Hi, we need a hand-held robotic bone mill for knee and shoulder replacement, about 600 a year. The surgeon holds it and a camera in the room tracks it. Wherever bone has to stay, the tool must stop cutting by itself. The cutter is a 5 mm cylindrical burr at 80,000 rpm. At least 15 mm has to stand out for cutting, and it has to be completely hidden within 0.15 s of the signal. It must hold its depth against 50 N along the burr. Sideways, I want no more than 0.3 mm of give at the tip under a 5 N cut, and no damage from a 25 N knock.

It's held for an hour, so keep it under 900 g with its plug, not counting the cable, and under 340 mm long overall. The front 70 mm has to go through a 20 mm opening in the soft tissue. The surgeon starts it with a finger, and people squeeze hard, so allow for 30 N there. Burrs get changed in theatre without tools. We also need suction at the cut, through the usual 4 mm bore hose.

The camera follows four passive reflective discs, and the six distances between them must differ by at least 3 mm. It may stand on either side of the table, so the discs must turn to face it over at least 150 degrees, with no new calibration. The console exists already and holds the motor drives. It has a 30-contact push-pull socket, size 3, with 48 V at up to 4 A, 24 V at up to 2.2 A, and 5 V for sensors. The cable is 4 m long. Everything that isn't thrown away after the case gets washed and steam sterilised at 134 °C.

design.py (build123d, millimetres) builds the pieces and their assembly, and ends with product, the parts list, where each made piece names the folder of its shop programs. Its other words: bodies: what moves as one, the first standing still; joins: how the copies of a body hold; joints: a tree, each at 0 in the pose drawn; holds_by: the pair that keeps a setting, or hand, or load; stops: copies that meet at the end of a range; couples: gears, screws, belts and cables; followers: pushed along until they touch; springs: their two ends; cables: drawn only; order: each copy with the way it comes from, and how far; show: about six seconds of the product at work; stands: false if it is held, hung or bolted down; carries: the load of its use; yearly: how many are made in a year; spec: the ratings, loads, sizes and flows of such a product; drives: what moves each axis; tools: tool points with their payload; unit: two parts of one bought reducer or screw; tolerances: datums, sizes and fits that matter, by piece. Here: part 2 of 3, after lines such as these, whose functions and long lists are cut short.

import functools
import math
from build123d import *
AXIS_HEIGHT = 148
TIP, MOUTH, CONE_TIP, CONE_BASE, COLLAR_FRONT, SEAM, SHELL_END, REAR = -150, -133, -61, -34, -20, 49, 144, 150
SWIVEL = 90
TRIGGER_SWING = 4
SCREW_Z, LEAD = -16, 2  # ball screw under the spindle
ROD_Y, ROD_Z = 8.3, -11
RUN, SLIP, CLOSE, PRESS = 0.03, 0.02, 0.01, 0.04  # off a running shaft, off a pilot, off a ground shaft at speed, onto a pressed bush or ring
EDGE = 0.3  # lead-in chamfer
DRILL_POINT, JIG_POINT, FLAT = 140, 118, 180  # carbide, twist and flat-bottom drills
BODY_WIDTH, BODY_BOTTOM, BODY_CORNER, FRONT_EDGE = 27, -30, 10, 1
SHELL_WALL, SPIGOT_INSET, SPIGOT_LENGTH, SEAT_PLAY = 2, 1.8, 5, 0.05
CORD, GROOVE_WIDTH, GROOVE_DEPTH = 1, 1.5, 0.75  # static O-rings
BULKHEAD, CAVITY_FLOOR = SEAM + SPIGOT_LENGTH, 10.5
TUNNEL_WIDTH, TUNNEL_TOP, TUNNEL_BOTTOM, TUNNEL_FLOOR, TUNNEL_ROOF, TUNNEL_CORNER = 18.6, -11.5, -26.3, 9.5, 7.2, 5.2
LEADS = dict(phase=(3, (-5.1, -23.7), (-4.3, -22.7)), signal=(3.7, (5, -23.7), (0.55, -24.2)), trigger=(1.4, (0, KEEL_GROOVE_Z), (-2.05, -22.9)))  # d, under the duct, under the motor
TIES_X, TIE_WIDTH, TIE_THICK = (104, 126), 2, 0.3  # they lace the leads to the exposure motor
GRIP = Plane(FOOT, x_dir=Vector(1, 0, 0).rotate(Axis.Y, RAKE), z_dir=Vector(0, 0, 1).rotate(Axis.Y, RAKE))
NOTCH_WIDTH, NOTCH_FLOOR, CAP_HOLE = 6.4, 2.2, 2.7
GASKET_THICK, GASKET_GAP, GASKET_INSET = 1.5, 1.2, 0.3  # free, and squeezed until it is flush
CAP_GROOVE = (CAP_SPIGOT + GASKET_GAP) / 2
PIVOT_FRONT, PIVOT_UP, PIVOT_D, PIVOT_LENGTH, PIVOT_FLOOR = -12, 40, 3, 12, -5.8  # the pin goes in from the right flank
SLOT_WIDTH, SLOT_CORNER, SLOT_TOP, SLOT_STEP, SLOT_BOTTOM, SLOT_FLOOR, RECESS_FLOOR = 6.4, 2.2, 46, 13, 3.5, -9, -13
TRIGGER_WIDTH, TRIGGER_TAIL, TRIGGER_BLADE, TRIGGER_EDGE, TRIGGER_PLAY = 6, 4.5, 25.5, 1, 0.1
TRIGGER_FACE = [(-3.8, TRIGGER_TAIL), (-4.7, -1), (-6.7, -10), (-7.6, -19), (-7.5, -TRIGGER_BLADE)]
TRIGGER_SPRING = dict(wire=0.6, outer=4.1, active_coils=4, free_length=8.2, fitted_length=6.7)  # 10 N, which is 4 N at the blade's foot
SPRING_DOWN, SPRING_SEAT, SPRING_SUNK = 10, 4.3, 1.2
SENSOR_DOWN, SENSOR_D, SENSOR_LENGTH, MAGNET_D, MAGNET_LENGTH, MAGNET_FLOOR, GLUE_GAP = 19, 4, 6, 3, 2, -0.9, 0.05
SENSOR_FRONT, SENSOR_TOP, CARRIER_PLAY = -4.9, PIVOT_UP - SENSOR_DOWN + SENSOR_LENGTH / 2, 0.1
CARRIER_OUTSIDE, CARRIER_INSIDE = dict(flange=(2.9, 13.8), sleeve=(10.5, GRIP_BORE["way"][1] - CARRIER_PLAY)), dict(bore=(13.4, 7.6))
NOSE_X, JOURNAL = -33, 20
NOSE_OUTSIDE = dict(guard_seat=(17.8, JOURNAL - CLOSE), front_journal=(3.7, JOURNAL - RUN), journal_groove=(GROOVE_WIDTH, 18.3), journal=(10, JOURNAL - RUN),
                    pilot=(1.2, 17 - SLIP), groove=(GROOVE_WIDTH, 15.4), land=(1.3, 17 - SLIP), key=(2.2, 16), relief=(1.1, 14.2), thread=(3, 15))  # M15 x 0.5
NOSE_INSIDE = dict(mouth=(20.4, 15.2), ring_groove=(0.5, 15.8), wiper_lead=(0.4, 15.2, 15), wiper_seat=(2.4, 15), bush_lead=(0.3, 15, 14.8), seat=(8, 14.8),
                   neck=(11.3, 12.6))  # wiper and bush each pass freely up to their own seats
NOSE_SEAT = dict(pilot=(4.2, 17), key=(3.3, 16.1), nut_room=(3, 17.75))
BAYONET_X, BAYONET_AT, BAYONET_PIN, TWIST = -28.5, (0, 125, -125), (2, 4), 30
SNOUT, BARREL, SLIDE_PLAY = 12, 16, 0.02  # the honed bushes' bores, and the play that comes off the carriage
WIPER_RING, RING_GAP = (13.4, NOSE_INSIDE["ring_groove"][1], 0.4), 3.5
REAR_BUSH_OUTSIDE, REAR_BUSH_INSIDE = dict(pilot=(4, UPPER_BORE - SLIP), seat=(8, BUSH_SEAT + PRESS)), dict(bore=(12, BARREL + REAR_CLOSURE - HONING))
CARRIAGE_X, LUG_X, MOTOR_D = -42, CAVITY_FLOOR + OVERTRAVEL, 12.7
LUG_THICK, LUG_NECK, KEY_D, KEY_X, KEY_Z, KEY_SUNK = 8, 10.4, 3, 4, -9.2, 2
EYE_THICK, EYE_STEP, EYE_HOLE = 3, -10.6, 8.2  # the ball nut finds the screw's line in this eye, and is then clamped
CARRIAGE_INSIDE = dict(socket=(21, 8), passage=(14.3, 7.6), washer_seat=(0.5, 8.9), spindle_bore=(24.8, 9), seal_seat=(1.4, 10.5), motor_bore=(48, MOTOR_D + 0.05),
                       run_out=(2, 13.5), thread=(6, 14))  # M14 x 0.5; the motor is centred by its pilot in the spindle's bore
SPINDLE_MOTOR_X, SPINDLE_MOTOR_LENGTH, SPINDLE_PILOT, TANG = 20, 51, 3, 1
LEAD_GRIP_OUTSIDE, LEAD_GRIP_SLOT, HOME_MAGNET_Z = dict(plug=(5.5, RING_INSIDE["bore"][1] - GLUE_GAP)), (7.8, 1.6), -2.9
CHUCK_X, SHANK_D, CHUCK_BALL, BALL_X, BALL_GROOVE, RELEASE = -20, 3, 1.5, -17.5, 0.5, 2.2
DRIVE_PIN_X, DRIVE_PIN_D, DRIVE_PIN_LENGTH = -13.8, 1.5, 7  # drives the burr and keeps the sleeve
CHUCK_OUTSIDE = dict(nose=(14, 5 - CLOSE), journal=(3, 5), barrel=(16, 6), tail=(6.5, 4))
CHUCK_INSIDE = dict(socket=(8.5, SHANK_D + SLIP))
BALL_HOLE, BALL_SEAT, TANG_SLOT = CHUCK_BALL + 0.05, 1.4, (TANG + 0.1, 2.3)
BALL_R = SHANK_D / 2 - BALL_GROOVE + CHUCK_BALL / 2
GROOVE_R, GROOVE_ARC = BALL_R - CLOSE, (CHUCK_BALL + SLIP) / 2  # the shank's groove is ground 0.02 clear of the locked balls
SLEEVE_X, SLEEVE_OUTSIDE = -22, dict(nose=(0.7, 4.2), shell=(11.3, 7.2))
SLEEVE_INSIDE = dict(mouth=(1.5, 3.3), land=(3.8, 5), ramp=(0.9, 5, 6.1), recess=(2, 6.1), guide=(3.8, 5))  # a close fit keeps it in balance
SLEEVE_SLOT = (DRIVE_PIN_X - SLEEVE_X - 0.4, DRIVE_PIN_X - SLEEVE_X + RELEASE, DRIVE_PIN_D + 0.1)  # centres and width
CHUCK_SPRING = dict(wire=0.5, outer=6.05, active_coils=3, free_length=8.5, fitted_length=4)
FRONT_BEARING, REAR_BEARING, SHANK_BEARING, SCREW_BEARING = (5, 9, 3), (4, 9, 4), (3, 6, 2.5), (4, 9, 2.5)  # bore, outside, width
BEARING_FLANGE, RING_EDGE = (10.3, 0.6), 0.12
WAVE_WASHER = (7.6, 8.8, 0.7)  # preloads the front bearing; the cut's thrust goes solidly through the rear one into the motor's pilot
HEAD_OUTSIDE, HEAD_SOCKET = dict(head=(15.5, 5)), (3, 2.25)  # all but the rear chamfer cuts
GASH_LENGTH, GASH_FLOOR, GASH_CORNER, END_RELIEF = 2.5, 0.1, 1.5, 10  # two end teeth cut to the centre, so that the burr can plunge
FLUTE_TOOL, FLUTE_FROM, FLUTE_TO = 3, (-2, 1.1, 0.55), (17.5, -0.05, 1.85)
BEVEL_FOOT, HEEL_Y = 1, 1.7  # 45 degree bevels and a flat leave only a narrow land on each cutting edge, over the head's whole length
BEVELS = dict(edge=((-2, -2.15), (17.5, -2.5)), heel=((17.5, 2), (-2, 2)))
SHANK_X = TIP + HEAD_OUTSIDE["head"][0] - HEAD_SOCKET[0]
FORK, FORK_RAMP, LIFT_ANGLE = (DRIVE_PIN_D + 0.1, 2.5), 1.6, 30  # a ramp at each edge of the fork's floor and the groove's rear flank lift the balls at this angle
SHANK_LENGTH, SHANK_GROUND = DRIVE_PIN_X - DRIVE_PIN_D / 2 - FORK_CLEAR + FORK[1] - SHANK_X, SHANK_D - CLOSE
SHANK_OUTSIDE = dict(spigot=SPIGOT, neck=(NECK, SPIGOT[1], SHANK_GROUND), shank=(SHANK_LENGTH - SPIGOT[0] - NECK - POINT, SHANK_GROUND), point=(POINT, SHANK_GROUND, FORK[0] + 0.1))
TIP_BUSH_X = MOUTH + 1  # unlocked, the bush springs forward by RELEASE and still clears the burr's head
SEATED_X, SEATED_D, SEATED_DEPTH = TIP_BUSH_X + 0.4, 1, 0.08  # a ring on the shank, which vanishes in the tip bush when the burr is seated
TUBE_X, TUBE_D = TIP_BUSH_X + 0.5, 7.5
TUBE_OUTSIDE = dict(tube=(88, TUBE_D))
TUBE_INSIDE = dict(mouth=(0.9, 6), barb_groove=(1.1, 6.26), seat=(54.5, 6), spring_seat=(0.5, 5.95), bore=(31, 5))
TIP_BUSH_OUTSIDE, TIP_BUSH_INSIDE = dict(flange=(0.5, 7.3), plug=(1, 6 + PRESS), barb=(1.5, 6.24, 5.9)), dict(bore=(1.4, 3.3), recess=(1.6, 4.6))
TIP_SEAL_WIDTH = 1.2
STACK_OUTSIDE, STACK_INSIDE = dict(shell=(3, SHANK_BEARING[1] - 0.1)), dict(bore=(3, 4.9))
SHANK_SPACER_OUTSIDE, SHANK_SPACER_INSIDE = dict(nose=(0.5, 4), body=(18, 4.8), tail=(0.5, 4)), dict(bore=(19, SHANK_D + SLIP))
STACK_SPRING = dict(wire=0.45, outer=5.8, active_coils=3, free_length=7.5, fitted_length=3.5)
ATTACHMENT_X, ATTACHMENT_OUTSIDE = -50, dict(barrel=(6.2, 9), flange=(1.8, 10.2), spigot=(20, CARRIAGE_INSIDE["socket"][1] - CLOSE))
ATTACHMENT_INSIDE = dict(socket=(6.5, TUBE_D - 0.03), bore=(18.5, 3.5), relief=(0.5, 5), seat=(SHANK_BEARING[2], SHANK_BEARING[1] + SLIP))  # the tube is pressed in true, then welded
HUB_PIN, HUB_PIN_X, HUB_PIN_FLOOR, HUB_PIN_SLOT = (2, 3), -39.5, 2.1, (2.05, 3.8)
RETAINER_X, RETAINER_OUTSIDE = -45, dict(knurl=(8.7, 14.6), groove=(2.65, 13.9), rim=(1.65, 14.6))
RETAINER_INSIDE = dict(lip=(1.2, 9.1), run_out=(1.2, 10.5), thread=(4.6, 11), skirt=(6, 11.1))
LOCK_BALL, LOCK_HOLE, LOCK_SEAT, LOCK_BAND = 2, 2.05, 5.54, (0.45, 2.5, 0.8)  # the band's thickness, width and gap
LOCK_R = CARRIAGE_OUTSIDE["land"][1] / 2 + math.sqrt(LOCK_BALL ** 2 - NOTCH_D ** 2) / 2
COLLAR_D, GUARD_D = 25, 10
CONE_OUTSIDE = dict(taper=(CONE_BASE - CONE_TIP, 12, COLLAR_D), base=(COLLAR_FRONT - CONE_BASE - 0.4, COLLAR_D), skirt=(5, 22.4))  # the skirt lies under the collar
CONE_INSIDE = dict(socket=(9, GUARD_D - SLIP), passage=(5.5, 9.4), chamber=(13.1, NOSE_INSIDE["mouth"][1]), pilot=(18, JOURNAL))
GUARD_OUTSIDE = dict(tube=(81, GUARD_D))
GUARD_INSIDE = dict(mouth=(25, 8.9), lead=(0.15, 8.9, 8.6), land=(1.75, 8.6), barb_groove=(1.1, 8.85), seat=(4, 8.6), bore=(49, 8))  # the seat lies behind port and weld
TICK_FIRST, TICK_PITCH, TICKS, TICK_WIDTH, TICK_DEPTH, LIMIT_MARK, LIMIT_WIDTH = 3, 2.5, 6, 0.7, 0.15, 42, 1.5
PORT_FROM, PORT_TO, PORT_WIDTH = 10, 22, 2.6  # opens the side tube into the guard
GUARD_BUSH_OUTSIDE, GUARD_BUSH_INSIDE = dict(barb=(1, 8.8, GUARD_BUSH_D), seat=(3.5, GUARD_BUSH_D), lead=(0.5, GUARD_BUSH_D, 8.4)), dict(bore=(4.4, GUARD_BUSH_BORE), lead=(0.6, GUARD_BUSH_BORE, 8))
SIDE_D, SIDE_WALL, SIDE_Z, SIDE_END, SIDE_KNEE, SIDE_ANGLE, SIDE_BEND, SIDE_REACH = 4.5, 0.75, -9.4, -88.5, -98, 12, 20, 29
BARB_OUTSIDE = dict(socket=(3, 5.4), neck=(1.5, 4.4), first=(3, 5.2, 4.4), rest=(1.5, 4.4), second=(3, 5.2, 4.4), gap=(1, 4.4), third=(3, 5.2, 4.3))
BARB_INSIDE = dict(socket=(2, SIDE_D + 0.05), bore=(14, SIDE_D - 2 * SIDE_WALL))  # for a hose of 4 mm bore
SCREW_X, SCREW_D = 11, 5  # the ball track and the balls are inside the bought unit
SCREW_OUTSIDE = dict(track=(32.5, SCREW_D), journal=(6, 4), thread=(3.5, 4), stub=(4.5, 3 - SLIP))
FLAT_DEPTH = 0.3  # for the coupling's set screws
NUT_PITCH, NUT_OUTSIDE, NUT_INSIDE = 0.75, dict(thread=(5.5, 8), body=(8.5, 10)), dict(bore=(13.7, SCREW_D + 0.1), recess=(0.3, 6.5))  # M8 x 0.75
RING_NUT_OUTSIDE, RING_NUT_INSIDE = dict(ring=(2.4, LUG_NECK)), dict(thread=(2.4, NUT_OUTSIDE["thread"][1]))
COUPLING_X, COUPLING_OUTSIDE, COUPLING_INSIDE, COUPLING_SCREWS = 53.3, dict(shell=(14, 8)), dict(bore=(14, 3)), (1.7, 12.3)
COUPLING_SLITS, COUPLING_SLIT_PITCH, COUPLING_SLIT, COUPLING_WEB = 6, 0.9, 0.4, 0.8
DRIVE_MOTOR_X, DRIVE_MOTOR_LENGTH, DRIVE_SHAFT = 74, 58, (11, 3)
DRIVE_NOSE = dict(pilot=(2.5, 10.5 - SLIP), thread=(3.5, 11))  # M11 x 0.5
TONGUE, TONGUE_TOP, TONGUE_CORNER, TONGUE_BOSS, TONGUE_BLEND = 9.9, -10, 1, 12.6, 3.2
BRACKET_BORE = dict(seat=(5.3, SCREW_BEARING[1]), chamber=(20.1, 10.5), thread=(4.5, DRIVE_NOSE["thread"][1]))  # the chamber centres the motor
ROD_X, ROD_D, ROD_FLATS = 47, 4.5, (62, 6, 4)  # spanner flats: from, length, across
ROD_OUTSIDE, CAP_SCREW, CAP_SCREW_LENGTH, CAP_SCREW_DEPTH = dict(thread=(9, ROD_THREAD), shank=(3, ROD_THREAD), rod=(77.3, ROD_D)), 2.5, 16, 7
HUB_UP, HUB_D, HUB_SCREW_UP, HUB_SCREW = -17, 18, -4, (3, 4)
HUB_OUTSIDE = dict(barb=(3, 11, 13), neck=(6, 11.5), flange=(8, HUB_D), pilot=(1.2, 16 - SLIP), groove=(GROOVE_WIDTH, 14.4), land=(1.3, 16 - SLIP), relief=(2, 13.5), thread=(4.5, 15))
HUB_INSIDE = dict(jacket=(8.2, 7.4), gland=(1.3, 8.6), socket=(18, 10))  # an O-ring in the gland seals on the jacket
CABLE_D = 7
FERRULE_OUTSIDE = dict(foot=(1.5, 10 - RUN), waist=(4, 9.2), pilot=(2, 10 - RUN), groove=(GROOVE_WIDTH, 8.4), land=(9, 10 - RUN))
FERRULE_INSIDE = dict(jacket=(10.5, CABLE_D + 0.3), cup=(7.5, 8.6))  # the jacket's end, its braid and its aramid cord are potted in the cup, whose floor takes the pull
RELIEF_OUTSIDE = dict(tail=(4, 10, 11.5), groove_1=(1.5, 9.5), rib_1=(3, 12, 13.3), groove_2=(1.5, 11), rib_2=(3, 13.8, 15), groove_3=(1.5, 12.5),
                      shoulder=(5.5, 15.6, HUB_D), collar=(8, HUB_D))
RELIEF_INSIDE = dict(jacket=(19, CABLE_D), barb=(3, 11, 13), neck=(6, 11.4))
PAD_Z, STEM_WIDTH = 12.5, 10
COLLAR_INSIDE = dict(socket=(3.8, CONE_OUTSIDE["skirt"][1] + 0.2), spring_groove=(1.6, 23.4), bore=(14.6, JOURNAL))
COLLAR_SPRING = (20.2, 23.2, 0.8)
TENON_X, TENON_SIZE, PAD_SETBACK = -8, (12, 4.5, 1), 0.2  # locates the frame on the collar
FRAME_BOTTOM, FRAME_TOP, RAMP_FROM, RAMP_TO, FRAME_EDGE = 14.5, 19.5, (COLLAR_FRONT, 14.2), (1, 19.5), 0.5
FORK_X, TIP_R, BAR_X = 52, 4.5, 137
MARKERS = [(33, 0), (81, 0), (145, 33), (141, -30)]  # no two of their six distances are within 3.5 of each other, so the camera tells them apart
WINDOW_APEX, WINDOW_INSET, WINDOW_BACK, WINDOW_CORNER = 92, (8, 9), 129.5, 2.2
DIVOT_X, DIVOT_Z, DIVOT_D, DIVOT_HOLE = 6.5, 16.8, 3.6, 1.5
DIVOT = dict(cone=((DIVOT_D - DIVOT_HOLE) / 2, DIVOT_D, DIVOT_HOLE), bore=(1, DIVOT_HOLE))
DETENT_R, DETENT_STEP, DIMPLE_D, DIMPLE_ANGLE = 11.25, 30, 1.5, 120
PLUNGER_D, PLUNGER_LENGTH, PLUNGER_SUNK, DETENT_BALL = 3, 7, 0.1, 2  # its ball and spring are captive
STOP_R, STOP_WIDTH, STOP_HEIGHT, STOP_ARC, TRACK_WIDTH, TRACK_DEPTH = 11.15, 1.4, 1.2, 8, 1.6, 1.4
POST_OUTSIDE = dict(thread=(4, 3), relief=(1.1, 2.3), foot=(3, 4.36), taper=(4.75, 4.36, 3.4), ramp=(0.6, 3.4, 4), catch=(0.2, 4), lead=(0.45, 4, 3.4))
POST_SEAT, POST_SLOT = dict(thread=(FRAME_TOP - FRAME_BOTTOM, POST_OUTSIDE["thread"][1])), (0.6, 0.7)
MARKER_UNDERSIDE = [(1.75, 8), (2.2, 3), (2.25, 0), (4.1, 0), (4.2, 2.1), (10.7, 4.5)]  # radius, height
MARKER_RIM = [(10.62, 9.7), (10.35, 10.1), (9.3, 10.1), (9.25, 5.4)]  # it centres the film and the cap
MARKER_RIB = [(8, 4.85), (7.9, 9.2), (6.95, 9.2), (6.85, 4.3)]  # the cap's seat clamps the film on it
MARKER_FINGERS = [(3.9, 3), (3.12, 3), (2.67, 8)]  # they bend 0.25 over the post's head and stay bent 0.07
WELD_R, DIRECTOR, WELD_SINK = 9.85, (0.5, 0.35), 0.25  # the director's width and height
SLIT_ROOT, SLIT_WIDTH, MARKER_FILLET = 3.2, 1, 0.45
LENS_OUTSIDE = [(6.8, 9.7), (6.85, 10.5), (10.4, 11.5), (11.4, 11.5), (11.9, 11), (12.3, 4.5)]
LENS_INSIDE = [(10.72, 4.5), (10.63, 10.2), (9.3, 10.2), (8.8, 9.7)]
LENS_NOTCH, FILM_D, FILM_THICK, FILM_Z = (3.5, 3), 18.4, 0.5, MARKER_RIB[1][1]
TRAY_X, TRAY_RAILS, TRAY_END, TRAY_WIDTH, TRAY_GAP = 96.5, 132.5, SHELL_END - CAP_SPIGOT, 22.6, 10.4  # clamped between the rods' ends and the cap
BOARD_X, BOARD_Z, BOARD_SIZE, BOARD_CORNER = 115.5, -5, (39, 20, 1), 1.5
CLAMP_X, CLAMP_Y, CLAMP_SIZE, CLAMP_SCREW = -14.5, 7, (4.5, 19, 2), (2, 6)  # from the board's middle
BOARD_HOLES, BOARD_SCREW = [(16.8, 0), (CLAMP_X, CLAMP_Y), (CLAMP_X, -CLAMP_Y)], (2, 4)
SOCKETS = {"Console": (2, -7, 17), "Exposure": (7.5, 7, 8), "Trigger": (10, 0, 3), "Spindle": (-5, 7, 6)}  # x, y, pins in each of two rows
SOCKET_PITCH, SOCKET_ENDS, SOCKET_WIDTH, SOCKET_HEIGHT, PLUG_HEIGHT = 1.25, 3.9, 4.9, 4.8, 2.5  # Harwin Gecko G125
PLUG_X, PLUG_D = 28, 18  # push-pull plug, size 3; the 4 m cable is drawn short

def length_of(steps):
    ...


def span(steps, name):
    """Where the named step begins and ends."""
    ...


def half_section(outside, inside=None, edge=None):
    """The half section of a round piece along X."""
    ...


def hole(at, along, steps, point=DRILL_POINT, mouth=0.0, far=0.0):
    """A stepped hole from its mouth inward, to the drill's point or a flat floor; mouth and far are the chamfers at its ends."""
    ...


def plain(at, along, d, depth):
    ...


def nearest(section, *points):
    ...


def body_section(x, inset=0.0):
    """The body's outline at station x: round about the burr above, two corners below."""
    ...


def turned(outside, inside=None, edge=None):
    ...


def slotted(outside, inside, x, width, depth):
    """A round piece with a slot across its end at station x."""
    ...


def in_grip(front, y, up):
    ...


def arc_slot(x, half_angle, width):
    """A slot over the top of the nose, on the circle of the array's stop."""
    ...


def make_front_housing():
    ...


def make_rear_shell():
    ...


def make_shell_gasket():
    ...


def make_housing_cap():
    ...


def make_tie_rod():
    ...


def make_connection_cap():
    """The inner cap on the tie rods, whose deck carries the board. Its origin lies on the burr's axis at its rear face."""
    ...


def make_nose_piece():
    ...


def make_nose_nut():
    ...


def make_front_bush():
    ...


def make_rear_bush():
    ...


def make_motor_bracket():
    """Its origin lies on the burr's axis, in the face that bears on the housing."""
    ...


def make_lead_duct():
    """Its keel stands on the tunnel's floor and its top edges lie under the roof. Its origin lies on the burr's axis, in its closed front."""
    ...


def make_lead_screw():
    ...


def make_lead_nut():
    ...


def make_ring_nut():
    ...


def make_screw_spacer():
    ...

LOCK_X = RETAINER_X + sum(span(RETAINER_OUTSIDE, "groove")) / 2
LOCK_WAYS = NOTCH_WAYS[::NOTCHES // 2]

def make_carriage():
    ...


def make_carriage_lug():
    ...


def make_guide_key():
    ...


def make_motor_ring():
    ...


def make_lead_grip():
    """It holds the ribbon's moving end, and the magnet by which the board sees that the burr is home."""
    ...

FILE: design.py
# ---------------------------------------------------------------- chuck, attachment and burr
def make_chuck_spindle():
    with BuildPart() as spindle:
        revolve(half_section(CHUCK_OUTSIDE, edge=0.15), Axis.X)
        add(hole((0, 0, 0), (1, 0, 0), CHUCK_INSIDE, mouth=EDGE), mode=Mode.SUBTRACT)
        for k in range(3):  # the drill's cone leaves a lip that keeps each ball when the burr is out
            out = Vector(0, 0, 1).rotate(Axis.X, 120 * k)
            add(hole(Vector(BALL_X - CHUCK_X, 0, 0) + out * 3, -out, dict(bore=(3 - BALL_SEAT, BALL_HOLE)), JIG_POINT), mode=Mode.SUBTRACT)
        add(plain((DRIVE_PIN_X - CHUCK_X, 0, 3), (0, 0, -1), DRIVE_PIN_D, 6), mode=Mode.SUBTRACT)
        with Locations((length_of(CHUCK_OUTSIDE), 0, 0)):
            Box(2 * TANG_SLOT[1], 6, TANG_SLOT[0], mode=Mode.SUBTRACT)
    return spindle.part


def make_chuck_sleeve():
    start, end, width = SLEEVE_SLOT
    with BuildPart() as sleeve:
        revolve(half_section(SLEEVE_OUTSIDE, SLEEVE_INSIDE, edge=0), Axis.X)
        with BuildSketch():
            SlotCenterPoint(((start + end) / 2, 0), (end, 0), width)
        extrude(amount=SLEEVE_OUTSIDE["shell"][1], both=True, mode=Mode.SUBTRACT)
    return sleeve.part


def make_attachment_hub():
    with BuildPart() as hub:
        revolve(half_section(ATTACHMENT_OUTSIDE, ATTACHMENT_INSIDE), Axis.X)
        add(plain((HUB_PIN_X - ATTACHMENT_X, 0, HUB_PIN_FLOOR), (0, 0, 1), *HUB_PIN), mode=Mode.SUBTRACT)
    return hub.part


def make_attachment_tube():
    return turned(TUBE_OUTSIDE, TUBE_INSIDE)


def make_attachment_spacer():
    return turned(STACK_OUTSIDE, STACK_INSIDE)


def make_shank_spacer():
    return turned(SHANK_SPACER_OUTSIDE, SHANK_SPACER_INSIDE)


def make_tip_bush():
    return turned(TIP_BUSH_OUTSIDE, TIP_BUSH_INSIDE, edge=0)


def make_retaining_nut():
    r = RETAINER_OUTSIDE["rim"][1] / 2
    with BuildPart() as nut:
        revolve(half_section(RETAINER_OUTSIDE, RETAINER_INSIDE), Axis.X)
        for out in LOCK_WAYS:  # the drill's cone leaves a lip that keeps each ball when the nut is off
            add(hole(Vector(LOCK_X - RETAINER_X, 0, 0) + out * r, -out, dict(bore=(r - LOCK_SEAT, LOCK_HOLE)), JIG_POINT), mode=Mode.SUBTRACT)
    return nut.part


def make_burr_shank():
    ball = Vector(BALL_X - SHANK_X, GROOVE_R)
    with BuildPart() as shank:
        revolve(half_section(SHANK_OUTSIDE), Axis.X)
        with BuildSketch():
            SlotCenterPoint(ball + Vector(1, 0).rotate(Axis.Z, LIFT_ANGLE), ball, 2 * GROOVE_ARC)
            with Locations((SEATED_X - SHANK_X, (SHANK_GROUND + SEATED_D) / 2 - SEATED_DEPTH)):
                Circle(SEATED_D / 2)
        revolve(axis=Axis.X, mode=Mode.SUBTRACT)
        with Locations((SHANK_LENGTH, 0, 0)):
            Box(2 * FORK[1], FORK[0], 2 * SHANK_D, mode=Mode.SUBTRACT)
        for side in (1, -1):
            with BuildSketch(Plane.YZ.offset(SHANK_LENGTH - FORK[1])):
                with Locations((0, side * FORK_RAMP)):
                    Circle(CHUCK_BALL / 2)
            extrude(amount=SHANK_D, dir=Vector(-1, 0, 0).rotate(Axis.Y, side * LIFT_ANGLE), mode=Mode.SUBTRACT)
    return shank.part


def gash_outline():
    """Room for the chips in front of an end tooth."""
    with BuildSketch(Plane.XY.offset(GASH_FLOOR)) as outline:
        with Locations((GASH_LENGTH, 0)):
            RectangleRounded(3 * GASH_LENGTH, 3 * GASH_LENGTH, GASH_CORNER, align=(Align.MAX, Align.MIN))
    return outline.sketch


def make_burr_head():
    length, d = HEAD_OUTSIDE["head"]
    run = Vector(FLUTE_TO) - Vector(FLUTE_FROM)
    with BuildPart() as flute:
        with BuildSketch(Plane(Vector(FLUTE_FROM) + (0, 0, FLUTE_TOOL / 2), x_dir=Vector(0, 0, 1).cross(run), z_dir=run)):
            SlotCenterPoint((0, d / 2), (0, 0), FLUTE_TOOL)
        extrude(amount=run.length)
    with BuildPart() as bevel:
        for start, end in BEVELS.values():
            for rise in (0.01, d / 2):
                with BuildSketch(Plane.XY.offset(BEVEL_FOOT + rise)):
                    SlotCenterPoint((Vector(start) + Vector(end)) / 2, end, 2 * rise)
            loft(ruled=True)
    with BuildPart() as gash:
        extrude(gash_outline(), d)
    with BuildPart() as head:
        with BuildSketch():
            Polygon((0, 0), (length, 0), (length, d / 2 - EDGE), (length - EDGE, d / 2), (0, d / 2), align=None)
        revolve(axis=Axis.X)
        for side in (1, -1):  # the end falls away behind each end tooth
            split(bisect_by=Plane((0, 0, 0), z_dir=Vector(1, 0, 0).rotate(Axis.Z, side * END_RELIEF)), keep=Keep.TOP)
        add(plain((length, 0, 0), (-1, 0, 0), HEAD_SOCKET[1], HEAD_SOCKET[0]), mode=Mode.SUBTRACT)
        with Locations((0, HEEL_Y + 1, 0), (0, -HEEL_Y - 1, 0)):
            Box(length, 2, d, align=(Align.MIN, Align.CENTER, Align.CENTER), mode=Mode.SUBTRACT)
        for cutter in (flute.part, bevel.part, gash.part):
            add([cutter, cutter.rotate(Axis.X, 180)], mode=Mode.SUBTRACT)
    return head.part


# ---------------------------------------------------------------- guard
BAYONET_WAYS = [Vector(0, 0, 1).rotate(Axis.X, angle) for angle in BAYONET_AT]


def make_guard_cone():
    with BuildPart() as cone:
        revolve(half_section(CONE_OUTSIDE, CONE_INSIDE), Axis.X)
        add([plain((BAYONET_X - CONE_TIP, 0, 0), out, BAYONET_PIN[0], COLLAR_D) for out in BAYONET_WAYS], mode=Mode.SUBTRACT)
    return cone.part


GUARD_MARKS = [*((TICK_FIRST + k * TICK_PITCH, TICK_WIDTH) for k in range(TICKS)), (LIMIT_MARK, LIMIT_WIDTH)]


def make_guard_tube():
    with BuildPart() as tube:
        revolve(half_section(GUARD_OUTSIDE, GUARD_INSIDE), Axis.X)
        with BuildSketch():  # depth ticks
            for x, width in GUARD_MARKS:
                with Locations((x, GUARD_D / 2)):
                    Rectangle(width, 2 * TICK_DEPTH, align=(Align.MIN, Align.CENTER))
        revolve(axis=Axis.X, mode=Mode.SUBTRACT)
        with BuildSketch():
            with Locations(((PORT_FROM + PORT_TO) / 2, 0)):
                SlotOverall(PORT_TO - PORT_FROM, PORT_WIDTH)
        extrude(amount=-GUARD_D, mode=Mode.SUBTRACT)
    return tube.part


def make_guard_bush():
    return turned(GUARD_BUSH_OUTSIDE, GUARD_BUSH_INSIDE, edge=0)


def make_side_tube():
    """Its origin is the middle of its rear end."""
    knee = Vector(SIDE_KNEE - SIDE_END, 0, 0)
    with BuildPart() as tube:
        with BuildLine():
            FilletPolyline((0, 0, 0), knee, knee + Vector(-SIDE_REACH, 0, 0).rotate(Axis.Y, SIDE_ANGLE), radius=SIDE_BEND)
        with BuildSketch(Plane.YZ):
            Circle(SIDE_D / 2)
            Circle(SIDE_D / 2 - SIDE_WALL, mode=Mode.SUBTRACT)
        sweep()
        add(plain((0, 0, -SIDE_Z), (-1, 0, 0), GUARD_D, 2 * SIDE_REACH), mode=Mode.SUBTRACT)  # saddle on the guard
    return tube.part


def make_hose_barb():
    return turned(BARB_OUTSIDE, BARB_INSIDE)


# ---------------------------------------------------------------- marker array
COLLAR_LENGTH = length_of(COLLAR_INSIDE)
DIMPLE_DEPTH = DIMPLE_D / 2 / math.tan(math.radians(DIMPLE_ANGLE / 2))
DIMPLES = [(DETENT_R * math.sin(math.radians(a)), -DETENT_R * math.cos(math.radians(a))) for a in range(-SWIVEL, SWIVEL + 1, DETENT_STEP)]


def collar_outline():
    """A ring that rises to a flat pad for the frame."""
    r, pad = COLLAR_D / 2, Vector(STEM_WIDTH / 2, PAD_Z)
    touch = (pad.normalized() * r).rotate(Axis.Z, -math.degrees(math.acos(r / pad.length)))
    with BuildSketch(Plane.YZ) as outline:
        with BuildLine():
            Polyline(touch, pad, (-pad.X, pad.Y), (-touch.X, touch.Y))
            ThreePointArc((-touch.X, touch.Y), (0, -r), touch)
        make_face()
    return outline.sketch


def tenon_outline(x, play=0.0):
    with BuildSketch(Plane.XY.offset(PAD_Z)) as outline:
        with Locations((x, 0)):
            SlotOverall(TENON_SIZE[0] + play, TENON_SIZE[1] + play)
    return outline.sketch


def make_array_collar():
    with BuildPart() as collar:
        extrude(collar_outline(), COLLAR_LENGTH, dir=(1, 0, 0))
        extrude(tenon_outline(TENON_X - COLLAR_FRONT, -RUN), TENON_SIZE[2])
        extrude(arc_slot(COLLAR_LENGTH, STOP_ARC, STOP_WIDTH), STOP_HEIGHT, dir=(1, 0, 0))
        add(hole((0, 0, 0), (1, 0, 0), COLLAR_INSIDE, point=FLAT, far=EDGE), mode=Mode.SUBTRACT)
        with Locations([Pos(COLLAR_LENGTH, y, z) * Rot(0, -90, 0) for y, z in DIMPLES]):
            Cone(DIMPLE_D / 2, 0, DIMPLE_DEPTH, align=(Align.CENTER, Align.CENTER, Align.MIN), mode=Mode.SUBTRACT)
    return collar.part


def frame_outline():
    """A stem that forks to the two rear markers, with a curved bar between them."""
    tips = dict(zip((1, -1), map(Vector, MARKERS[2:])))
    far, near = (tip - Vector(WINDOW_INSET[0], side * WINDOW_INSET[1]) for side, tip in tips.items())
    with BuildSketch() as outline:
        with BuildLine():
            Line((COLLAR_FRONT, -STEM_WIDTH / 2), (COLLAR_FRONT, STEM_WIDTH / 2))
            for side, tip in tips.items():
                root = Vector(FORK_X, side * STEM_WIDTH / 2)
                reach = tip - root
                arm = (reach.length ** 2 - TIP_R ** 2) / (2 * (abs(reach.Y) + TIP_R))
                bar = ((tip.X - BAR_X) ** 2 + tip.Y ** 2 - TIP_R ** 2) / (2 * (tip.X - BAR_X + TIP_R))
                outer, inner = (tip + (centre - tip).normalized() * TIP_R for centre in (root + Vector(0, side * arm), Vector(BAR_X + bar, 0)))
                Line((COLLAR_FRONT, root.Y), root)
                flank = TangentArc(root, outer, tangent=(1, 0))
                TangentArc(outer, inner, tangent=flank % 1)
                TangentArc((BAR_X, 0), inner, tangent=(0, side))
        make_face()
        with BuildSketch(mode=Mode.SUBTRACT) as window:
            with BuildLine():
                SagittaArc((WINDOW_APEX, 0), far, -1)
                ThreePointArc(far, (WINDOW_BACK, 0), near)
                SagittaArc(near, (WINDOW_APEX, 0), -1)
            make_face()
            fillet(window.vertices(), WINDOW_CORNER)
    return outline.sketch


def make_array_frame():
    """Its origin lies on the burr's axis, at the collar's rear."""
    with BuildPart() as frame:
        extrude(frame_outline().moved(Pos(0, 0, PAD_Z)), FRAME_TOP - PAD_Z, dir=(0, 0, 1))
        chamfer(frame.edges().group_by(Axis.Z)[-1], FRAME_EDGE)
        with Locations((-PAD_SETBACK, 0, FRAME_BOTTOM)):  # it clears the body by 1 at every swivel
            Box(160, 80, 4, align=(Align.MIN, Align.CENTER, Align.MAX), mode=Mode.SUBTRACT)
        extrude(tenon_outline(TENON_X), TENON_SIZE[2] + 0.1, mode=Mode.SUBTRACT)
        (x0, z0), (x1, z1) = RAMP_FROM, RAMP_TO
        split(bisect_by=Plane((x0, 0, z0), z_dir=(z0 - z1, 0, x1 - x0)), keep=Keep.BOTTOM)
        add([hole((x, y, FRAME_TOP), (0, 0, -1), POST_SEAT, point=FLAT) for x, y in MARKERS], mode=Mode.SUBTRACT)
        for side in (1, -1):  # divots for the point probe
            add(hole((DIVOT_X, side * STEM_WIDTH / 2, DIVOT_Z), (0, -side, 0), DIVOT, JIG_POINT), mode=Mode.SUBTRACT)
    return frame.part


def make_marker_post():
    return slotted(POST_OUTSIDE, None, length_of(POST_OUTSIDE), *POST_SLOT)

def make_marker_base():
    (width, height), rim = DIRECTOR, MARKER_RIM[1][1]
    director = [(WELD_R + width / 2, rim), (WELD_R, rim + height), (WELD_R - width / 2, rim)]
    with BuildPart() as base:
        with BuildSketch(Plane.XZ):
            section = Polygon(*MARKER_UNDERSIDE, *MARKER_RIM[:2], *director, *MARKER_RIM[2:], *MARKER_RIB, *MARKER_FINGERS, align=None)
            fillet(nearest(section, MARKER_UNDERSIDE[-2], MARKER_RIM[-1], MARKER_RIB[0], MARKER_RIB[-1], *MARKER_FINGERS[:2]), MARKER_FILLET)
        revolve(axis=Axis.Z)
        for turn in (0, 90):  # four fingers snap under the post's head
            with BuildSketch(Plane.XZ.rotated((0, 0, turn))):
                with Locations((0, SLIT_ROOT)):
                    slit = Trapezoid(SLIT_WIDTH + 0.2, 5, 89, rotation=180, align=(Align.CENTER, Align.MAX))
                fillet(slit.vertices().group_by(Axis.Y)[0], MARKER_FILLET)
            extrude(amount=MARKER_FINGERS[0][0], both=True, mode=Mode.SUBTRACT)
    return base.part


def make_marker_cap():
    with BuildPart() as cap:
        with BuildSketch(Plane.XZ):
            section = Polygon(*LENS_OUTSIDE[::-1], *LENS_INSIDE[::-1], align=None)
            fillet(nearest(section, *LENS_INSIDE[1:3]), MARKER_FILLET)
        revolve(axis=Axis.Z)
        for turn in (45, -45):
            with BuildSketch(Plane.XZ.rotated((0, 0, turn))):
                with Locations((0, LENS_OUTSIDE[-1][1])):
                    notch = Trapezoid(*LENS_NOTCH, 85, align=(Align.CENTER, Align.MIN))
                fillet(notch.vertices().group_by(Axis.Y)[-1], 2 * MARKER_FILLET)
            extrude(amount=15, both=True, mode=Mode.SUBTRACT)
    return cap.part


def make_marker_film():
    with BuildPart() as film:
        Cylinder(FILM_D / 2, FILM_THICK, align=(Align.CENTER, Align.CENTER, Align.MIN))
    return film.part


# ---------------------------------------------------------------- trigger, cable entry and board
TRIGGER_FLOOR = SLOT_FLOOR - PIVOT_FRONT
TRIGGER_SEAT = TRIGGER_FLOOR + SPRING_SUNK - TRIGGER_SPRING["fitted_length"]


def trigger_outline():
    """Its tail rests on the slot's floor; when it is pressed, its foot does."""
    swing = math.radians(TRIGGER_SWING)
    foot = (TRIGGER_FLOOR - TRIGGER_BLADE * math.sin(swing)) / math.cos(swing)
    with BuildSketch(Plane.XZ) as outline:
        with BuildLine():
            Spline(*TRIGGER_FACE)
            Polyline(TRIGGER_FACE[-1], (foot, -TRIGGER_BLADE), (TRIGGER_FLOOR - 0.4, 0), (TRIGGER_FLOOR, TRIGGER_TAIL - 1.5), (TRIGGER_FLOOR, TRIGGER_TAIL), TRIGGER_FACE[0])
        make_face()
    return outline.sketch


def make_trigger():
    """Its origin is the pivot."""
    with BuildPart() as trigger:
        extrude(trigger_outline(), TRIGGER_WIDTH / 2, both=True)
        fillet(trigger.edges().filter_by(GeomType.BSPLINE), TRIGGER_EDGE)
        add(plain((0, -TRIGGER_WIDTH, 0), (0, 1, 0), PIVOT_D + TRIGGER_PLAY, 2 * TRIGGER_WIDTH), mode=Mode.SUBTRACT)
        add(plain((TRIGGER_SEAT, 0, -SPRING_DOWN), (1, 0, 0), SPRING_SEAT, 6), mode=Mode.SUBTRACT)
        add(plain((MAGNET_FLOOR, 0, -SENSOR_DOWN), (1, 0, 0), MAGNET_D + GLUE_GAP, 6), mode=Mode.SUBTRACT)
    return trigger.part


def make_sensor_carrier():
    """The leads pass through it. The sensor stands out of its pocket into the bed in the grip's wall, and so keeps it from turning."""
    with BuildPart() as carrier:
        revolve(half_section(CARRIER_OUTSIDE, CARRIER_INSIDE), Axis.X)
        add(plain((length_of(CARRIER_OUTSIDE), 0, -SENSOR_FRONT), (-1, 0, 0), SENSOR_D + GLUE_GAP, SENSOR_LENGTH), mode=Mode.SUBTRACT)
    return carrier.part


def make_cable_hub():
    with BuildPart() as hub:
        revolve(half_section(HUB_OUTSIDE, HUB_INSIDE), Axis.X)
        add([plain((HUB_SCREW_UP - HUB_UP, 0, 0), Vector(0, 0, 1).rotate(Axis.X, 90 * k), HUB_SCREW[0], HUB_D) for k in range(4)], mode=Mode.SUBTRACT)
    return hub.part


def make_cable_ferrule():
    return turned(FERRULE_OUTSIDE, FERRULE_INSIDE)


def make_strain_relief():
    return turned(RELIEF_OUTSIDE, RELIEF_INSIDE, edge=0)


def make_junction_board():
    with BuildPart() as board:
        with BuildSketch():
            RectangleRounded(*BOARD_SIZE[:2], BOARD_CORNER)
            with Locations(BOARD_HOLES):
                Circle(BOARD_SCREW[0] / 2 + 0.1, mode=Mode.SUBTRACT)
        extrude(amount=BOARD_SIZE[2])
    return board.part


# ---------------------------------------------------------------- springs and bought parts
def ring(bore, outside, width):
    with BuildPart() as part:
        with BuildSketch():
            Circle(outside / 2)
            Circle(bore / 2, mode=Mode.SUBTRACT)
        extrude(amount=width)
    return part.part


def coil(wire, outer, fitted_length, **_):
    return ring(outer - 2 * wire, outer, fitted_length)


def make_chuck_spring():
    return coil(**CHUCK_SPRING)


def make_attachment_spring():
    return coil(**STACK_SPRING)


def make_trigger_spring():
    return coil(**TRIGGER_SPRING)


def make_inner_ring(bore, outside, width):
    with BuildPart() as inner:
        add(ring(bore, bore + 0.32 * (outside - bore), width))
        chamfer(inner.edges().filter_by(GeomType.CIRCLE).sort_by(SortBy.RADIUS)[:2], RING_EDGE)
    return inner.part


def make_outer_ring(bore, outside, width, flange=None):
    """With its balls and shields."""
    land = 0.32 * (outside - bore)
    with BuildPart() as outer:
        add(ring(outside - land, outside, width))
        chamfer(outer.edges().filter_by(GeomType.CIRCLE).sort_by(SortBy.RADIUS)[2:], RING_EDGE)
        add(ring(bore + land + 0.1, outside - land, width - 0.6).moved(Pos(0, 0, 0.3)))
        if flange:
            add(ring(outside, *flange))
    return outer.part


def make_motor(length, nose, nose_bore):
    """A cartridge motor's case, from the front of its nose at x = 0."""
    wall = length - 6
    return turned(dict(**nose, case=(length, MOTOR_D)), dict(mouth=(length_of(nose) - 0.2, nose_bore), bearing=(3.2, 3.1), stator=(wall, 6.4), tail=(3, 2.2)), edge=0.3)


def make_rotor(shaft, length, flats):
    """Shaft and magnet; flats are (height above or below the axis) planes along the shaft's first part."""
    reach, d = shaft
    with BuildPart() as rotor:
        revolve(half_section(dict(shaft=(reach + 3.1, d - 0.01), magnet=(length - 6.2, 6)), edge=0.1), Axis.X)
        for z, run in flats:
            with Locations((0, 0, z + math.copysign(1, z))):
                Box(2 * run, d + 1, 2, mode=Mode.SUBTRACT)
    return rotor.part


def make_coupling():
    """Pairs of slits, each turned a quarter from the last, let it take up offset and angle."""
    length, d = COUPLING_OUTSIDE["shell"]
    with BuildPart() as coupling:
        revolve(half_section(COUPLING_OUTSIDE, COUPLING_INSIDE), Axis.X)
        add([plain((x, 0, 0), (0, 0, -1), 2, d) for x in COUPLING_SCREWS], mode=Mode.SUBTRACT)
        for k in range(COUPLING_SLITS):
            with Locations(Pos(length / 2 + (k - (COUPLING_SLITS - 1) / 2) * COUPLING_SLIT_PITCH, 0, 0) * Rot(90 * k, 0, 0)):
                with Locations((0, 0, (d + COUPLING_WEB) / 2), (0, 0, -(d + COUPLING_WEB) / 2)):
                    Box(COUPLING_SLIT, d + 1, d, mode=Mode.SUBTRACT)
    return coupling.part


def make_detent_plunger():
    """Its case, from the mouth."""
    with BuildPart() as case:
        revolve(half_section(dict(case=(PLUNGER_LENGTH, PLUNGER_D)), edge=0.1), Axis.X)
        add(plain((0, 0, 0), (1, 0, 0), DETENT_BALL + 0.05, PLUNGER_LENGTH - 0.5), mode=Mode.SUBTRACT)
    return case.part


def make_socket_screw(d, length, head, key):
    with BuildPart() as screw:
        Cylinder(head / 2, d, align=(Align.CENTER, Align.CENTER, Align.MIN))
        chamfer(screw.edges().sort_by(Axis.Z)[-1], d / 12)
        Cylinder(d / 2, length, align=(Align.CENTER, Align.CENTER, Align.MAX))
        chamfer(screw.edges().sort_by(Axis.Z)[0], 0.12 * d)
        with BuildSketch(Plane.XY.offset(d)):
            RegularPolygon(key / 2, 6, major_radius=False)
        extrude(amount=-0.55 * d, mode=Mode.SUBTRACT)
    return screw.part


def make_set_screw(d, length, key):
    with BuildPart() as screw:
        Cylinder(d / 2, length, align=(Align.CENTER, Align.CENTER, Align.MAX))
        chamfer(screw.edges().sort_by(Axis.Z)[0], 0.12 * d)
        with BuildSketch():
            RegularPolygon(key / 2, 6, major_radius=False)
        extrude(amount=-0.39 * length, mode=Mode.SUBTRACT)
    return screw.part


def make_lock_nut():
    with BuildPart() as nut:
        with BuildSketch():
            RegularPolygon(7 / 2, 6, major_radius=False)
            Circle(2, mode=Mode.SUBTRACT)
        extrude(amount=2)
        with BuildSketch(Plane.XZ):
            Polygon((0, 0), (3.3, 0), (4.1, 0.46), (4.1, 1.54), (3.3, 2), (0, 2), align=None)
        revolve(axis=Axis.Z, mode=Mode.INTERSECT)
    return nut.part


def make_pin(d, length):
    with BuildPart() as pin:
        Cylinder(d / 2, length, align=(Align.CENTER, Align.CENTER, Align.MIN))
        chamfer(pin.edges().filter_by(GeomType.CIRCLE), d / 10)
    return pin.part


def make_ball(d):
    with BuildPart() as ball:
        Sphere(d / 2)
    return ball.part


def make_o_ring(bore):
    with BuildPart() as seal:
        Torus((bore + CORD) / 2, CORD / 2)
    return seal.part


def make_shell_seal():
    """An O-ring as it lies round a spigot."""
    inset = SPIGOT_INSET + GROOVE_DEPTH - CORD / 2 + 0.1
    with BuildPart() as seal:
        with BuildSketch(Plane.XY.offset(-BODY_CORNER)):
            with Locations((0, BODY_WIDTH / 2 - inset)):
                Circle(CORD / 2)
        sweep(path=body_section(0, inset).wire())
    return seal.part


def make_wiper():
    width, seat = NOSE_INSIDE["wiper_seat"]
    with BuildPart() as wiper:
        add(ring(SNOUT - SLIDE_PLAY - 0.06, seat + 0.06, width))
        add(ring(SNOUT + 0.9, SNOUT + 2.1, 1.5), mode=Mode.SUBTRACT)
    return wiper.part


def make_tip_seal():
    outside = TIP_BUSH_INSIDE["recess"][1] + 2 * PRESS
    with BuildPart() as seal:
        add(ring(SHANK_GROUND - SLIP, outside, TIP_SEAL_WIDTH))
        add(ring(SHANK_D + 0.4, outside - 0.5, TIP_SEAL_WIDTH - 0.4), mode=Mode.SUBTRACT)
    return seal.part


def split_ring(bore, outside, width, gap=RING_GAP):
    with BuildPart() as clip:
        add(ring(bore, outside, width))
        Box(outside, gap, width, align=(Align.MIN, Align.CENTER, Align.MIN), mode=Mode.SUBTRACT)
    return clip.part


def make_lock_band():
    thick, width, gap = LOCK_BAND
    bore = 2 * LOCK_R + LOCK_BALL
    return split_ring(bore, bore + 2 * thick, width, gap)


def make_lead_tie():
    """Round the exposure motor and the leads under it."""
    rounds = [(MOTOR_D, (0, SCREW_Z)), *((d, under_motor) for d, _, under_motor in LEADS.values())]
    with BuildPart() as tie:
        for thick, mode in ((TIE_THICK, Mode.ADD), (0, Mode.SUBTRACT)):
            with BuildSketch(Plane.YZ):
                for d, centre in rounds:
                    with Locations(centre):
                        Circle(d / 2 + thick)
                make_hull()
            extrude(amount=TIE_WIDTH, mode=mode)
    return tie.part


def socket_length(pins):
    return (pins - 1) * SOCKET_PITCH + SOCKET_ENDS


def make_socket(pins):
    with BuildPart() as socket:
        Box(socket_length(pins), SOCKET_WIDTH, SOCKET_HEIGHT, align=(Align.CENTER, Align.CENTER, Align.MIN))
        with Locations((0, 0, SOCKET_HEIGHT)):
            Box(socket_length(pins) - 1.6, SOCKET_WIDTH - 1.4, 2 * PLUG_HEIGHT)
        chamfer(socket.edges().filter_by(Axis.Z).group_by(Axis.Z)[0].sort_by(Axis.X)[0], 0.5)  # its key
    return socket.part


PLUG_OUTSIDE = dict(boot=(24, 9, 15), nut=(8, 16), release=(26, PLUG_D), nose=(15, 14))


def make_console_plug():
    with BuildPart() as plug:
        revolve(half_section(PLUG_OUTSIDE), Axis.X)
        add(plain((length_of(PLUG_OUTSIDE), 0, 0), (-1, 0, 0), 12, 8), mode=Mode.SUBTRACT)
        with Locations((span(PLUG_OUTSIDE, "nose")[0] + 5, 0, 7)):
            Box(10, 2, 1.6)  # its key
    return plug.part


# ---------------------------------------------------------------- places
def at(x=0.0, y=0.0, z=0.0):
    return Pos(x, y, z + AXIS_HEIGHT)


def point(x=0.0, y=0.0, z=0.0):
    return [x, y, z + AXIS_HEIGHT]


def on_grip(front=0.0, y=0.0, up=0.0):
    return at() * GRIP.location * Pos(front, y, up)


def grip_point(front=0.0, y=0.0, up=0.0):
    return point(*in_grip(front, y, up))


Z_REARWARD, Z_FORWARD, X_UPWARD = Rot(0, 90, 0), Rot(0, -90, 0), Rot(0, -90, 0)
STACK = dict(bush=(length_of(TIP_BUSH_OUTSIDE),), bearing_1=SHANK_BEARING[2:], inner_1=(length_of(SHANK_SPACER_OUTSIDE),), bearing_2=SHANK_BEARING[2:],
             outer=(length_of(STACK_OUTSIDE),), bearing_3=SHANK_BEARING[2:], inner_2=(length_of(SHANK_SPACER_OUTSIDE),), bearing_4=SHANK_BEARING[2:],
             spring=(STACK_SPRING["fitted_length"],))
STACK_X = {name: TIP_BUSH_X + span(STACK, name)[0] for name in STACK}
FRONT_BEARING_X, REAR_BEARING_X = (CHUCK_X + span(CHUCK_OUTSIDE, name)[0] for name in ("journal", "tail"))
GUARD_BUSH_X = MOUTH + span(GUARD_INSIDE, "seat")[1] - length_of(GUARD_BUSH_OUTSIDE)
SCREW_BEARINGS_X = [SCREW_X + span(SCREW_OUTSIDE, "journal")[0], BULKHEAD - TONGUE + span(BRACKET_BORE, "seat")[1] + BEARING_FLANGE[1]]
DETENT_X = DETENT_BALL / 2 / math.sin(math.radians(DIMPLE_ANGLE / 2)) - DIMPLE_DEPTH
COLLAR_SPRING_X = CONE_TIP + length_of(CONE_OUTSIDE)
EYE_X = LUG_X + (LUG_THICK - EYE_THICK) / 2
FERRULE_UP = HUB_UP + span(HUB_INSIDE, "socket")[0]
RELIEF_UP = HUB_UP + span(HUB_OUTSIDE, "flange")[0] - length_of(RELIEF_OUTSIDE)
BOARD_TOP = BOARD_Z + BOARD_SIZE[2]
SPINDLE_TAIL = SPINDLE_MOTOR_X + SPINDLE_MOTOR_LENGTH
LEAD_GRIP_END = SPINDLE_TAIL + length_of(LEAD_GRIP_OUTSIDE)
TANG_REACH = SPINDLE_MOTOR_X - CHUCK_X - length_of(CHUCK_OUTSIDE) + TANG_SLOT[1] - 0.2

if __name__ == "__main__":
    shell_seal, tie_rod, chuck_ball, shank_spacer = make_shell_seal(), make_tie_rod(), make_ball(CHUCK_BALL), make_shank_spacer()
    bayonet_pin, clamp_screw, magnet = make_pin(*BAYONET_PIN), make_socket_screw(*CLAMP_SCREW, 3.8, 1.5), make_pin(MAGNET_D, MAGNET_LENGTH)
    shank_inner, shank_outer = make_inner_ring(*SHANK_BEARING), make_outer_ring(*SHANK_BEARING)
    screw_inner, screw_outer = make_inner_ring(*SCREW_BEARING), make_outer_ring(*SCREW_BEARING, BEARING_FLANGE)
    post, marker_base, marker_film, marker_cap = make_marker_post(), make_marker_base(), make_marker_film(), make_marker_cap()
    cap_screw, board_screw = make_socket_screw(CAP_SCREW, CAP_SCREW_LENGTH, 4.5, 2), make_socket_screw(*BOARD_SCREW, 3.8, 1.5)
    coupling_screw, hub_screw, guide_key = make_set_screw(2, 2, 0.9), make_set_screw(*HUB_SCREW, 1.5), make_guide_key()
    lock_ball, lead_tie = make_ball(LOCK_BALL), make_lead_tie()
    screw_bearings = [at(SCREW_BEARINGS_X[0], 0, SCREW_Z) * Z_REARWARD, at(SCREW_BEARINGS_X[1], 0, SCREW_Z) * Z_FORWARD]
    shank_bearings = [at(x) * Z_REARWARD for x in (*(STACK_X[f"bearing_{n}"] for n in range(1, 5)), ATTACHMENT_X + span(ATTACHMENT_INSIDE, "seat")[0])]
    on_board = {name: at(BOARD_X + x, y, BOARD_TOP) for name, (x, y, _) in SOCKETS.items()}
    assembly = Compound(children=[
        at() * make_front_housing(),  # Front housing-1
        at(SEAM) * make_rear_shell(),  # Rear shell-1
        at(SHELL_END) * make_housing_cap(),  # Housing cap-1
        at(TRAY_END) * make_connection_cap(),  # Connection cap-1
        *[at(x) * shell_seal for x in (SEAM + SPIGOT_LENGTH / 2, SHELL_END - CAP_GROOVE)],  # Shell seal
        at(SHELL_END - (GASKET_GAP + GASKET_THICK) / 2) * Plane.YZ.location * make_shell_gasket(),  # Shell gasket-1
        *[at(ROD_X, y, ROD_Z) * tie_rod for y in (ROD_Y, -ROD_Y)],  # Tie rod
        *[at(SHELL_END + NOTCH_FLOOR, y, ROD_Z) * Z_REARWARD * cap_screw for y in (ROD_Y, -ROD_Y)],  # Cap screw
        at(NOSE_X) * make_nose_piece(),  # Nose piece-1
        at(NOSE_X + sum(span(NOSE_OUTSIDE, "groove")) / 2) * Z_REARWARD * make_o_ring(15),  # Nose seal-1
        at(NOSE_X + sum(span(NOSE_OUTSIDE, "journal_groove")) / 2) * Z_REARWARD * make_o_ring(18),  # Journal seal-1
        at(span(NOSE_SEAT, "nut_room")[0]) * make_nose_nut(),  # Nose nut-1
        at(NOSE_X + span(NOSE_INSIDE, "seat")[0]) * make_front_bush(),  # Front bush-1
        at(NOSE_X + span(NOSE_INSIDE, "wiper_seat")[0]) * Z_REARWARD * make_wiper(),  # Wiper-1
        at(NOSE_X + span(NOSE_INSIDE, "ring_groove")[0]) * Z_REARWARD * split_ring(*WIPER_RING),  # Wiper ring-1
        at(TUNNEL_FLOOR) * make_lead_duct(),  # Lead duct-1
        *[at(x) * lead_tie for x in TIES_X],  # Lead tie
        at(BULKHEAD) * make_motor_bracket(),  # Motor bracket-1
        at(BULKHEAD - REAR_BUSH_OUTSIDE["pilot"][0]) * make_rear_bush(),  # Rear bush-1
        at(DRIVE_MOTOR_X - length_of(DRIVE_NOSE), 0, SCREW_Z) * make_motor(DRIVE_MOTOR_LENGTH, DRIVE_NOSE, 3.1),  # Exposure motor-1
        at(DRIVE_MOTOR_X - DRIVE_SHAFT[0], 0, SCREW_Z) * make_rotor(DRIVE_SHAFT, DRIVE_MOTOR_LENGTH, [(FLAT_DEPTH - DRIVE_SHAFT[1] / 2, 4.5)]),  # Exposure rotor-1
        at(COUPLING_X, 0, SCREW_Z) * make_coupling(),  # Coupling-1
        *[at(COUPLING_X + x, 0, SCREW_Z - DRIVE_SHAFT[1] / 2 + FLAT_DEPTH - 2) * Rot(180, 0, 0) * coupling_screw for x in COUPLING_SCREWS],  # Coupling screw
        at(SCREW_X, 0, SCREW_Z) * make_lead_screw(),  # Lead screw-1
        *[place * screw_inner for place in screw_bearings],  # Screw bearing inner
        *[place * screw_outer for place in screw_bearings],  # Screw bearing outer
        at(SCREW_BEARINGS_X[0] + SCREW_BEARING[2], 0, SCREW_Z) * make_screw_spacer(),  # Screw spacer-1
        at(SCREW_BEARINGS_X[1], 0, SCREW_Z) * Z_REARWARD * make_lock_nut(),  # Lock nut-1
        at(CARRIAGE_X) * make_carriage(),  # Carriage-1
        at(LUG_X) * make_carriage_lug(),  # Carriage lug-1
        *[at(LUG_X + KEY_X, side * (LUG_NECK / 2 - KEY_SUNK), KEY_Z) * Rot(0, 0, 90 * side) * guide_key for side in (1, -1)],  # Guide key
        at(EYE_X + EYE_THICK - NUT_OUTSIDE["thread"][0], 0, SCREW_Z) * make_lead_nut(),  # Lead nut-1
        at(EYE_X - length_of(RING_NUT_OUTSIDE), 0, SCREW_Z) * make_ring_nut(),  # Ring nut-1
        at(SPINDLE_MOTOR_X - SPINDLE_PILOT) * make_motor(SPINDLE_MOTOR_LENGTH, dict(pilot=(SPINDLE_PILOT, 9 - RUN)), 7),  # Spindle motor-1
        at(SPINDLE_MOTOR_X - TANG_REACH) * make_rotor((TANG_REACH, 3), SPINDLE_MOTOR_LENGTH, [(TANG / 2, TANG_SLOT[1]), (-TANG / 2, TANG_SLOT[1])]),  # Spindle rotor-1
        at(SPINDLE_TAIL) * make_motor_ring(),  # Motor ring-1
        at(SPINDLE_TAIL) * make_lead_grip(),  # Lead grip-1
        at(LEAD_GRIP_END, 0, HOME_MAGNET_Z) * Z_FORWARD * magnet,  # Home magnet-1
        at(CARRIAGE_X + sum(span(CARRIAGE_INSIDE, "seal_seat")) / 2) * Z_REARWARD * make_o_ring(9),  # Motor seal-1
        at(CHUCK_X) * make_chuck_spindle(),  # Chuck spindle-1
        at(DRIVE_PIN_X, 0, -DRIVE_PIN_LENGTH / 2) * make_pin(DRIVE_PIN_D, DRIVE_PIN_LENGTH),  # Drive pin-1
        *[at() * Rot(120 * k, 0, 0) * Pos(BALL_X, 0, BALL_R) * chuck_ball for k in range(3)],  # Chuck ball
        at(SLEEVE_X) * make_chuck_sleeve(),  # Chuck sleeve-1
        at(SLEEVE_X + length_of(SLEEVE_OUTSIDE)) * Z_REARWARD * make_chuck_spring(),  # Chuck spring-1
        at(FRONT_BEARING_X) * Z_REARWARD * make_inner_ring(*FRONT_BEARING),  # Front bearing inner-1
        at(FRONT_BEARING_X) * Z_REARWARD * make_outer_ring(*FRONT_BEARING),  # Front bearing outer-1
        at(REAR_BEARING_X) * Z_REARWARD * make_inner_ring(*REAR_BEARING),  # Rear bearing inner-1
        at(REAR_BEARING_X) * Z_REARWARD * make_outer_ring(*REAR_BEARING),  # Rear bearing outer-1
        at(FRONT_BEARING_X) * Z_FORWARD * ring(*WAVE_WASHER),  # Wave washer-1
        at(ATTACHMENT_X) * make_attachment_hub(),  # Attachment hub-1
        at(HUB_PIN_X, 0, HUB_PIN_FLOOR) * make_pin(*HUB_PIN),  # Hub pin-1
        at(TUBE_X) * make_attachment_tube(),  # Attachment tube-1
        *[place * shank_inner for place in shank_bearings],  # Shank bearing inner
        *[place * shank_outer for place in shank_bearings],  # Shank bearing outer
        *[at(STACK_X[name]) * shank_spacer for name in ("inner_1", "inner_2")],  # Shank spacer
        at(STACK_X["outer"]) * make_attachment_spacer(),  # Attachment spacer-1
        at(STACK_X["spring"]) * Z_REARWARD * make_attachment_spring(),  # Attachment spring-1
        at(TIP_BUSH_X) * make_tip_bush(),  # Tip bush-1
        at(TIP_BUSH_X + span(TIP_BUSH_INSIDE, "recess")[0]) * Z_REARWARD * make_tip_seal(),  # Tip seal-1
        at(RETAINER_X) * make_retaining_nut(),  # Retaining nut-1
        *[at(LOCK_X) * Pos(out * LOCK_R) * lock_ball for out in LOCK_WAYS],  # Lock ball
        at(LOCK_X - LOCK_BAND[1] / 2) * Plane.YZ.location * make_lock_band(),  # Lock band-1
        at(SHANK_X) * make_burr_shank(),  # Burr shank-1
        at(TIP) * Rot(45, 0, 0) * make_burr_head(),  # Burr head-1
        at(CONE_TIP) * make_guard_cone(),  # Guard cone-1

        *[at(BAYONET_X) * Rot(angle, 0, 0) * Pos(0, 0, COLLAR_D / 2 - BAYONET_PIN[1]) * bayonet_pin for angle in BAYONET_AT],  # Bayonet pin
        at(MOUTH) * make_guard_tube(),  # Guard tube-1
        at(GUARD_BUSH_X) * make_guard_bush(),  # Guard bush-1
        at(SIDE_END, 0, SIDE_Z) * make_side_tube(),  # Side tube-1
        at(SIDE_END - BARB_INSIDE["socket"][0], 0, SIDE_Z) * make_hose_barb(),  # Hose barb-1
        at(COLLAR_FRONT) * make_array_collar(),  # Array collar-1
        at(COLLAR_SPRING_X) * Z_REARWARD * split_ring(*COLLAR_SPRING),  # Collar spring-1
        at() * make_array_frame(),  # Array frame-1
        *[at(x, y, FRAME_TOP - span(POST_OUTSIDE, "foot")[0]) * X_UPWARD * post for x, y in MARKERS],  # Marker post
        *[at(x, y, FRAME_TOP) * marker_base for x, y in MARKERS],  # Marker base
        *[at(x, y, FRAME_TOP + FILM_Z) * marker_film for x, y in MARKERS],  # Marker film
        *[at(x, y, FRAME_TOP + WELD_SINK) * Rot(0, 0, 45) * marker_cap for x, y in MARKERS],  # Marker cap
        at(DETENT_X, 0, -DETENT_R) * make_ball(DETENT_BALL),  # Detent ball-1
        at(PLUNGER_SUNK, 0, -DETENT_R) * make_detent_plunger(),  # Detent plunger-1
        on_grip(PIVOT_FRONT, 0, PIVOT_UP) * make_trigger(),  # Trigger-1
        on_grip(PIVOT_FRONT, PIVOT_FLOOR + 0.5, PIVOT_UP) * Rot(-90, 0, 0) * make_pin(PIVOT_D, PIVOT_LENGTH),  # Trigger pin-1
        on_grip(PIVOT_FRONT + TRIGGER_SEAT, 0, PIVOT_UP - SPRING_DOWN) * Z_REARWARD * make_trigger_spring(),  # Trigger spring-1
        on_grip(PIVOT_FRONT + MAGNET_FLOOR, 0, PIVOT_UP - SENSOR_DOWN) * Z_REARWARD * magnet,  # Trigger magnet-1
        on_grip(SENSOR_FRONT, 0, SENSOR_TOP - SENSOR_LENGTH) * make_pin(SENSOR_D, SENSOR_LENGTH),  # Hall sensor-1
        on_grip(up=SENSOR_TOP - length_of(CARRIER_OUTSIDE)) * X_UPWARD * make_sensor_carrier(),  # Sensor carrier-1
        on_grip(up=HUB_UP) * X_UPWARD * make_cable_hub(),  # Cable hub-1
        on_grip(up=HUB_UP + sum(span(HUB_OUTSIDE, "groove")) / 2) * make_o_ring(14),  # Hub seal-1
        on_grip(up=HUB_UP + sum(span(HUB_INSIDE, "gland")) / 2) * make_o_ring(CABLE_D),  # Jacket seal-1
        on_grip(up=FERRULE_UP) * X_UPWARD * make_cable_ferrule(),  # Cable ferrule-1
        on_grip(up=FERRULE_UP + span(FERRULE_INSIDE, "cup")[0]) * ring(CABLE_D, *FERRULE_INSIDE["cup"][::-1]),  # Potting-1
        on_grip(up=FERRULE_UP + sum(span(FERRULE_OUTSIDE, "groove")) / 2) * make_o_ring(8),  # Ferrule seal-1
        *[on_grip(up=HUB_SCREW_UP) * Rot(0, 0, 90 * k) * Pos(FERRULE_OUTSIDE["waist"][1] / 2 + HUB_SCREW[1], 0, 0) * Z_REARWARD * hub_screw for k in range(4)],  # Hub screw
        on_grip(up=RELIEF_UP) * X_UPWARD * make_strain_relief(),  # Strain relief-1
        at(BOARD_X, 0, BOARD_Z) * make_junction_board(),  # Junction board-1
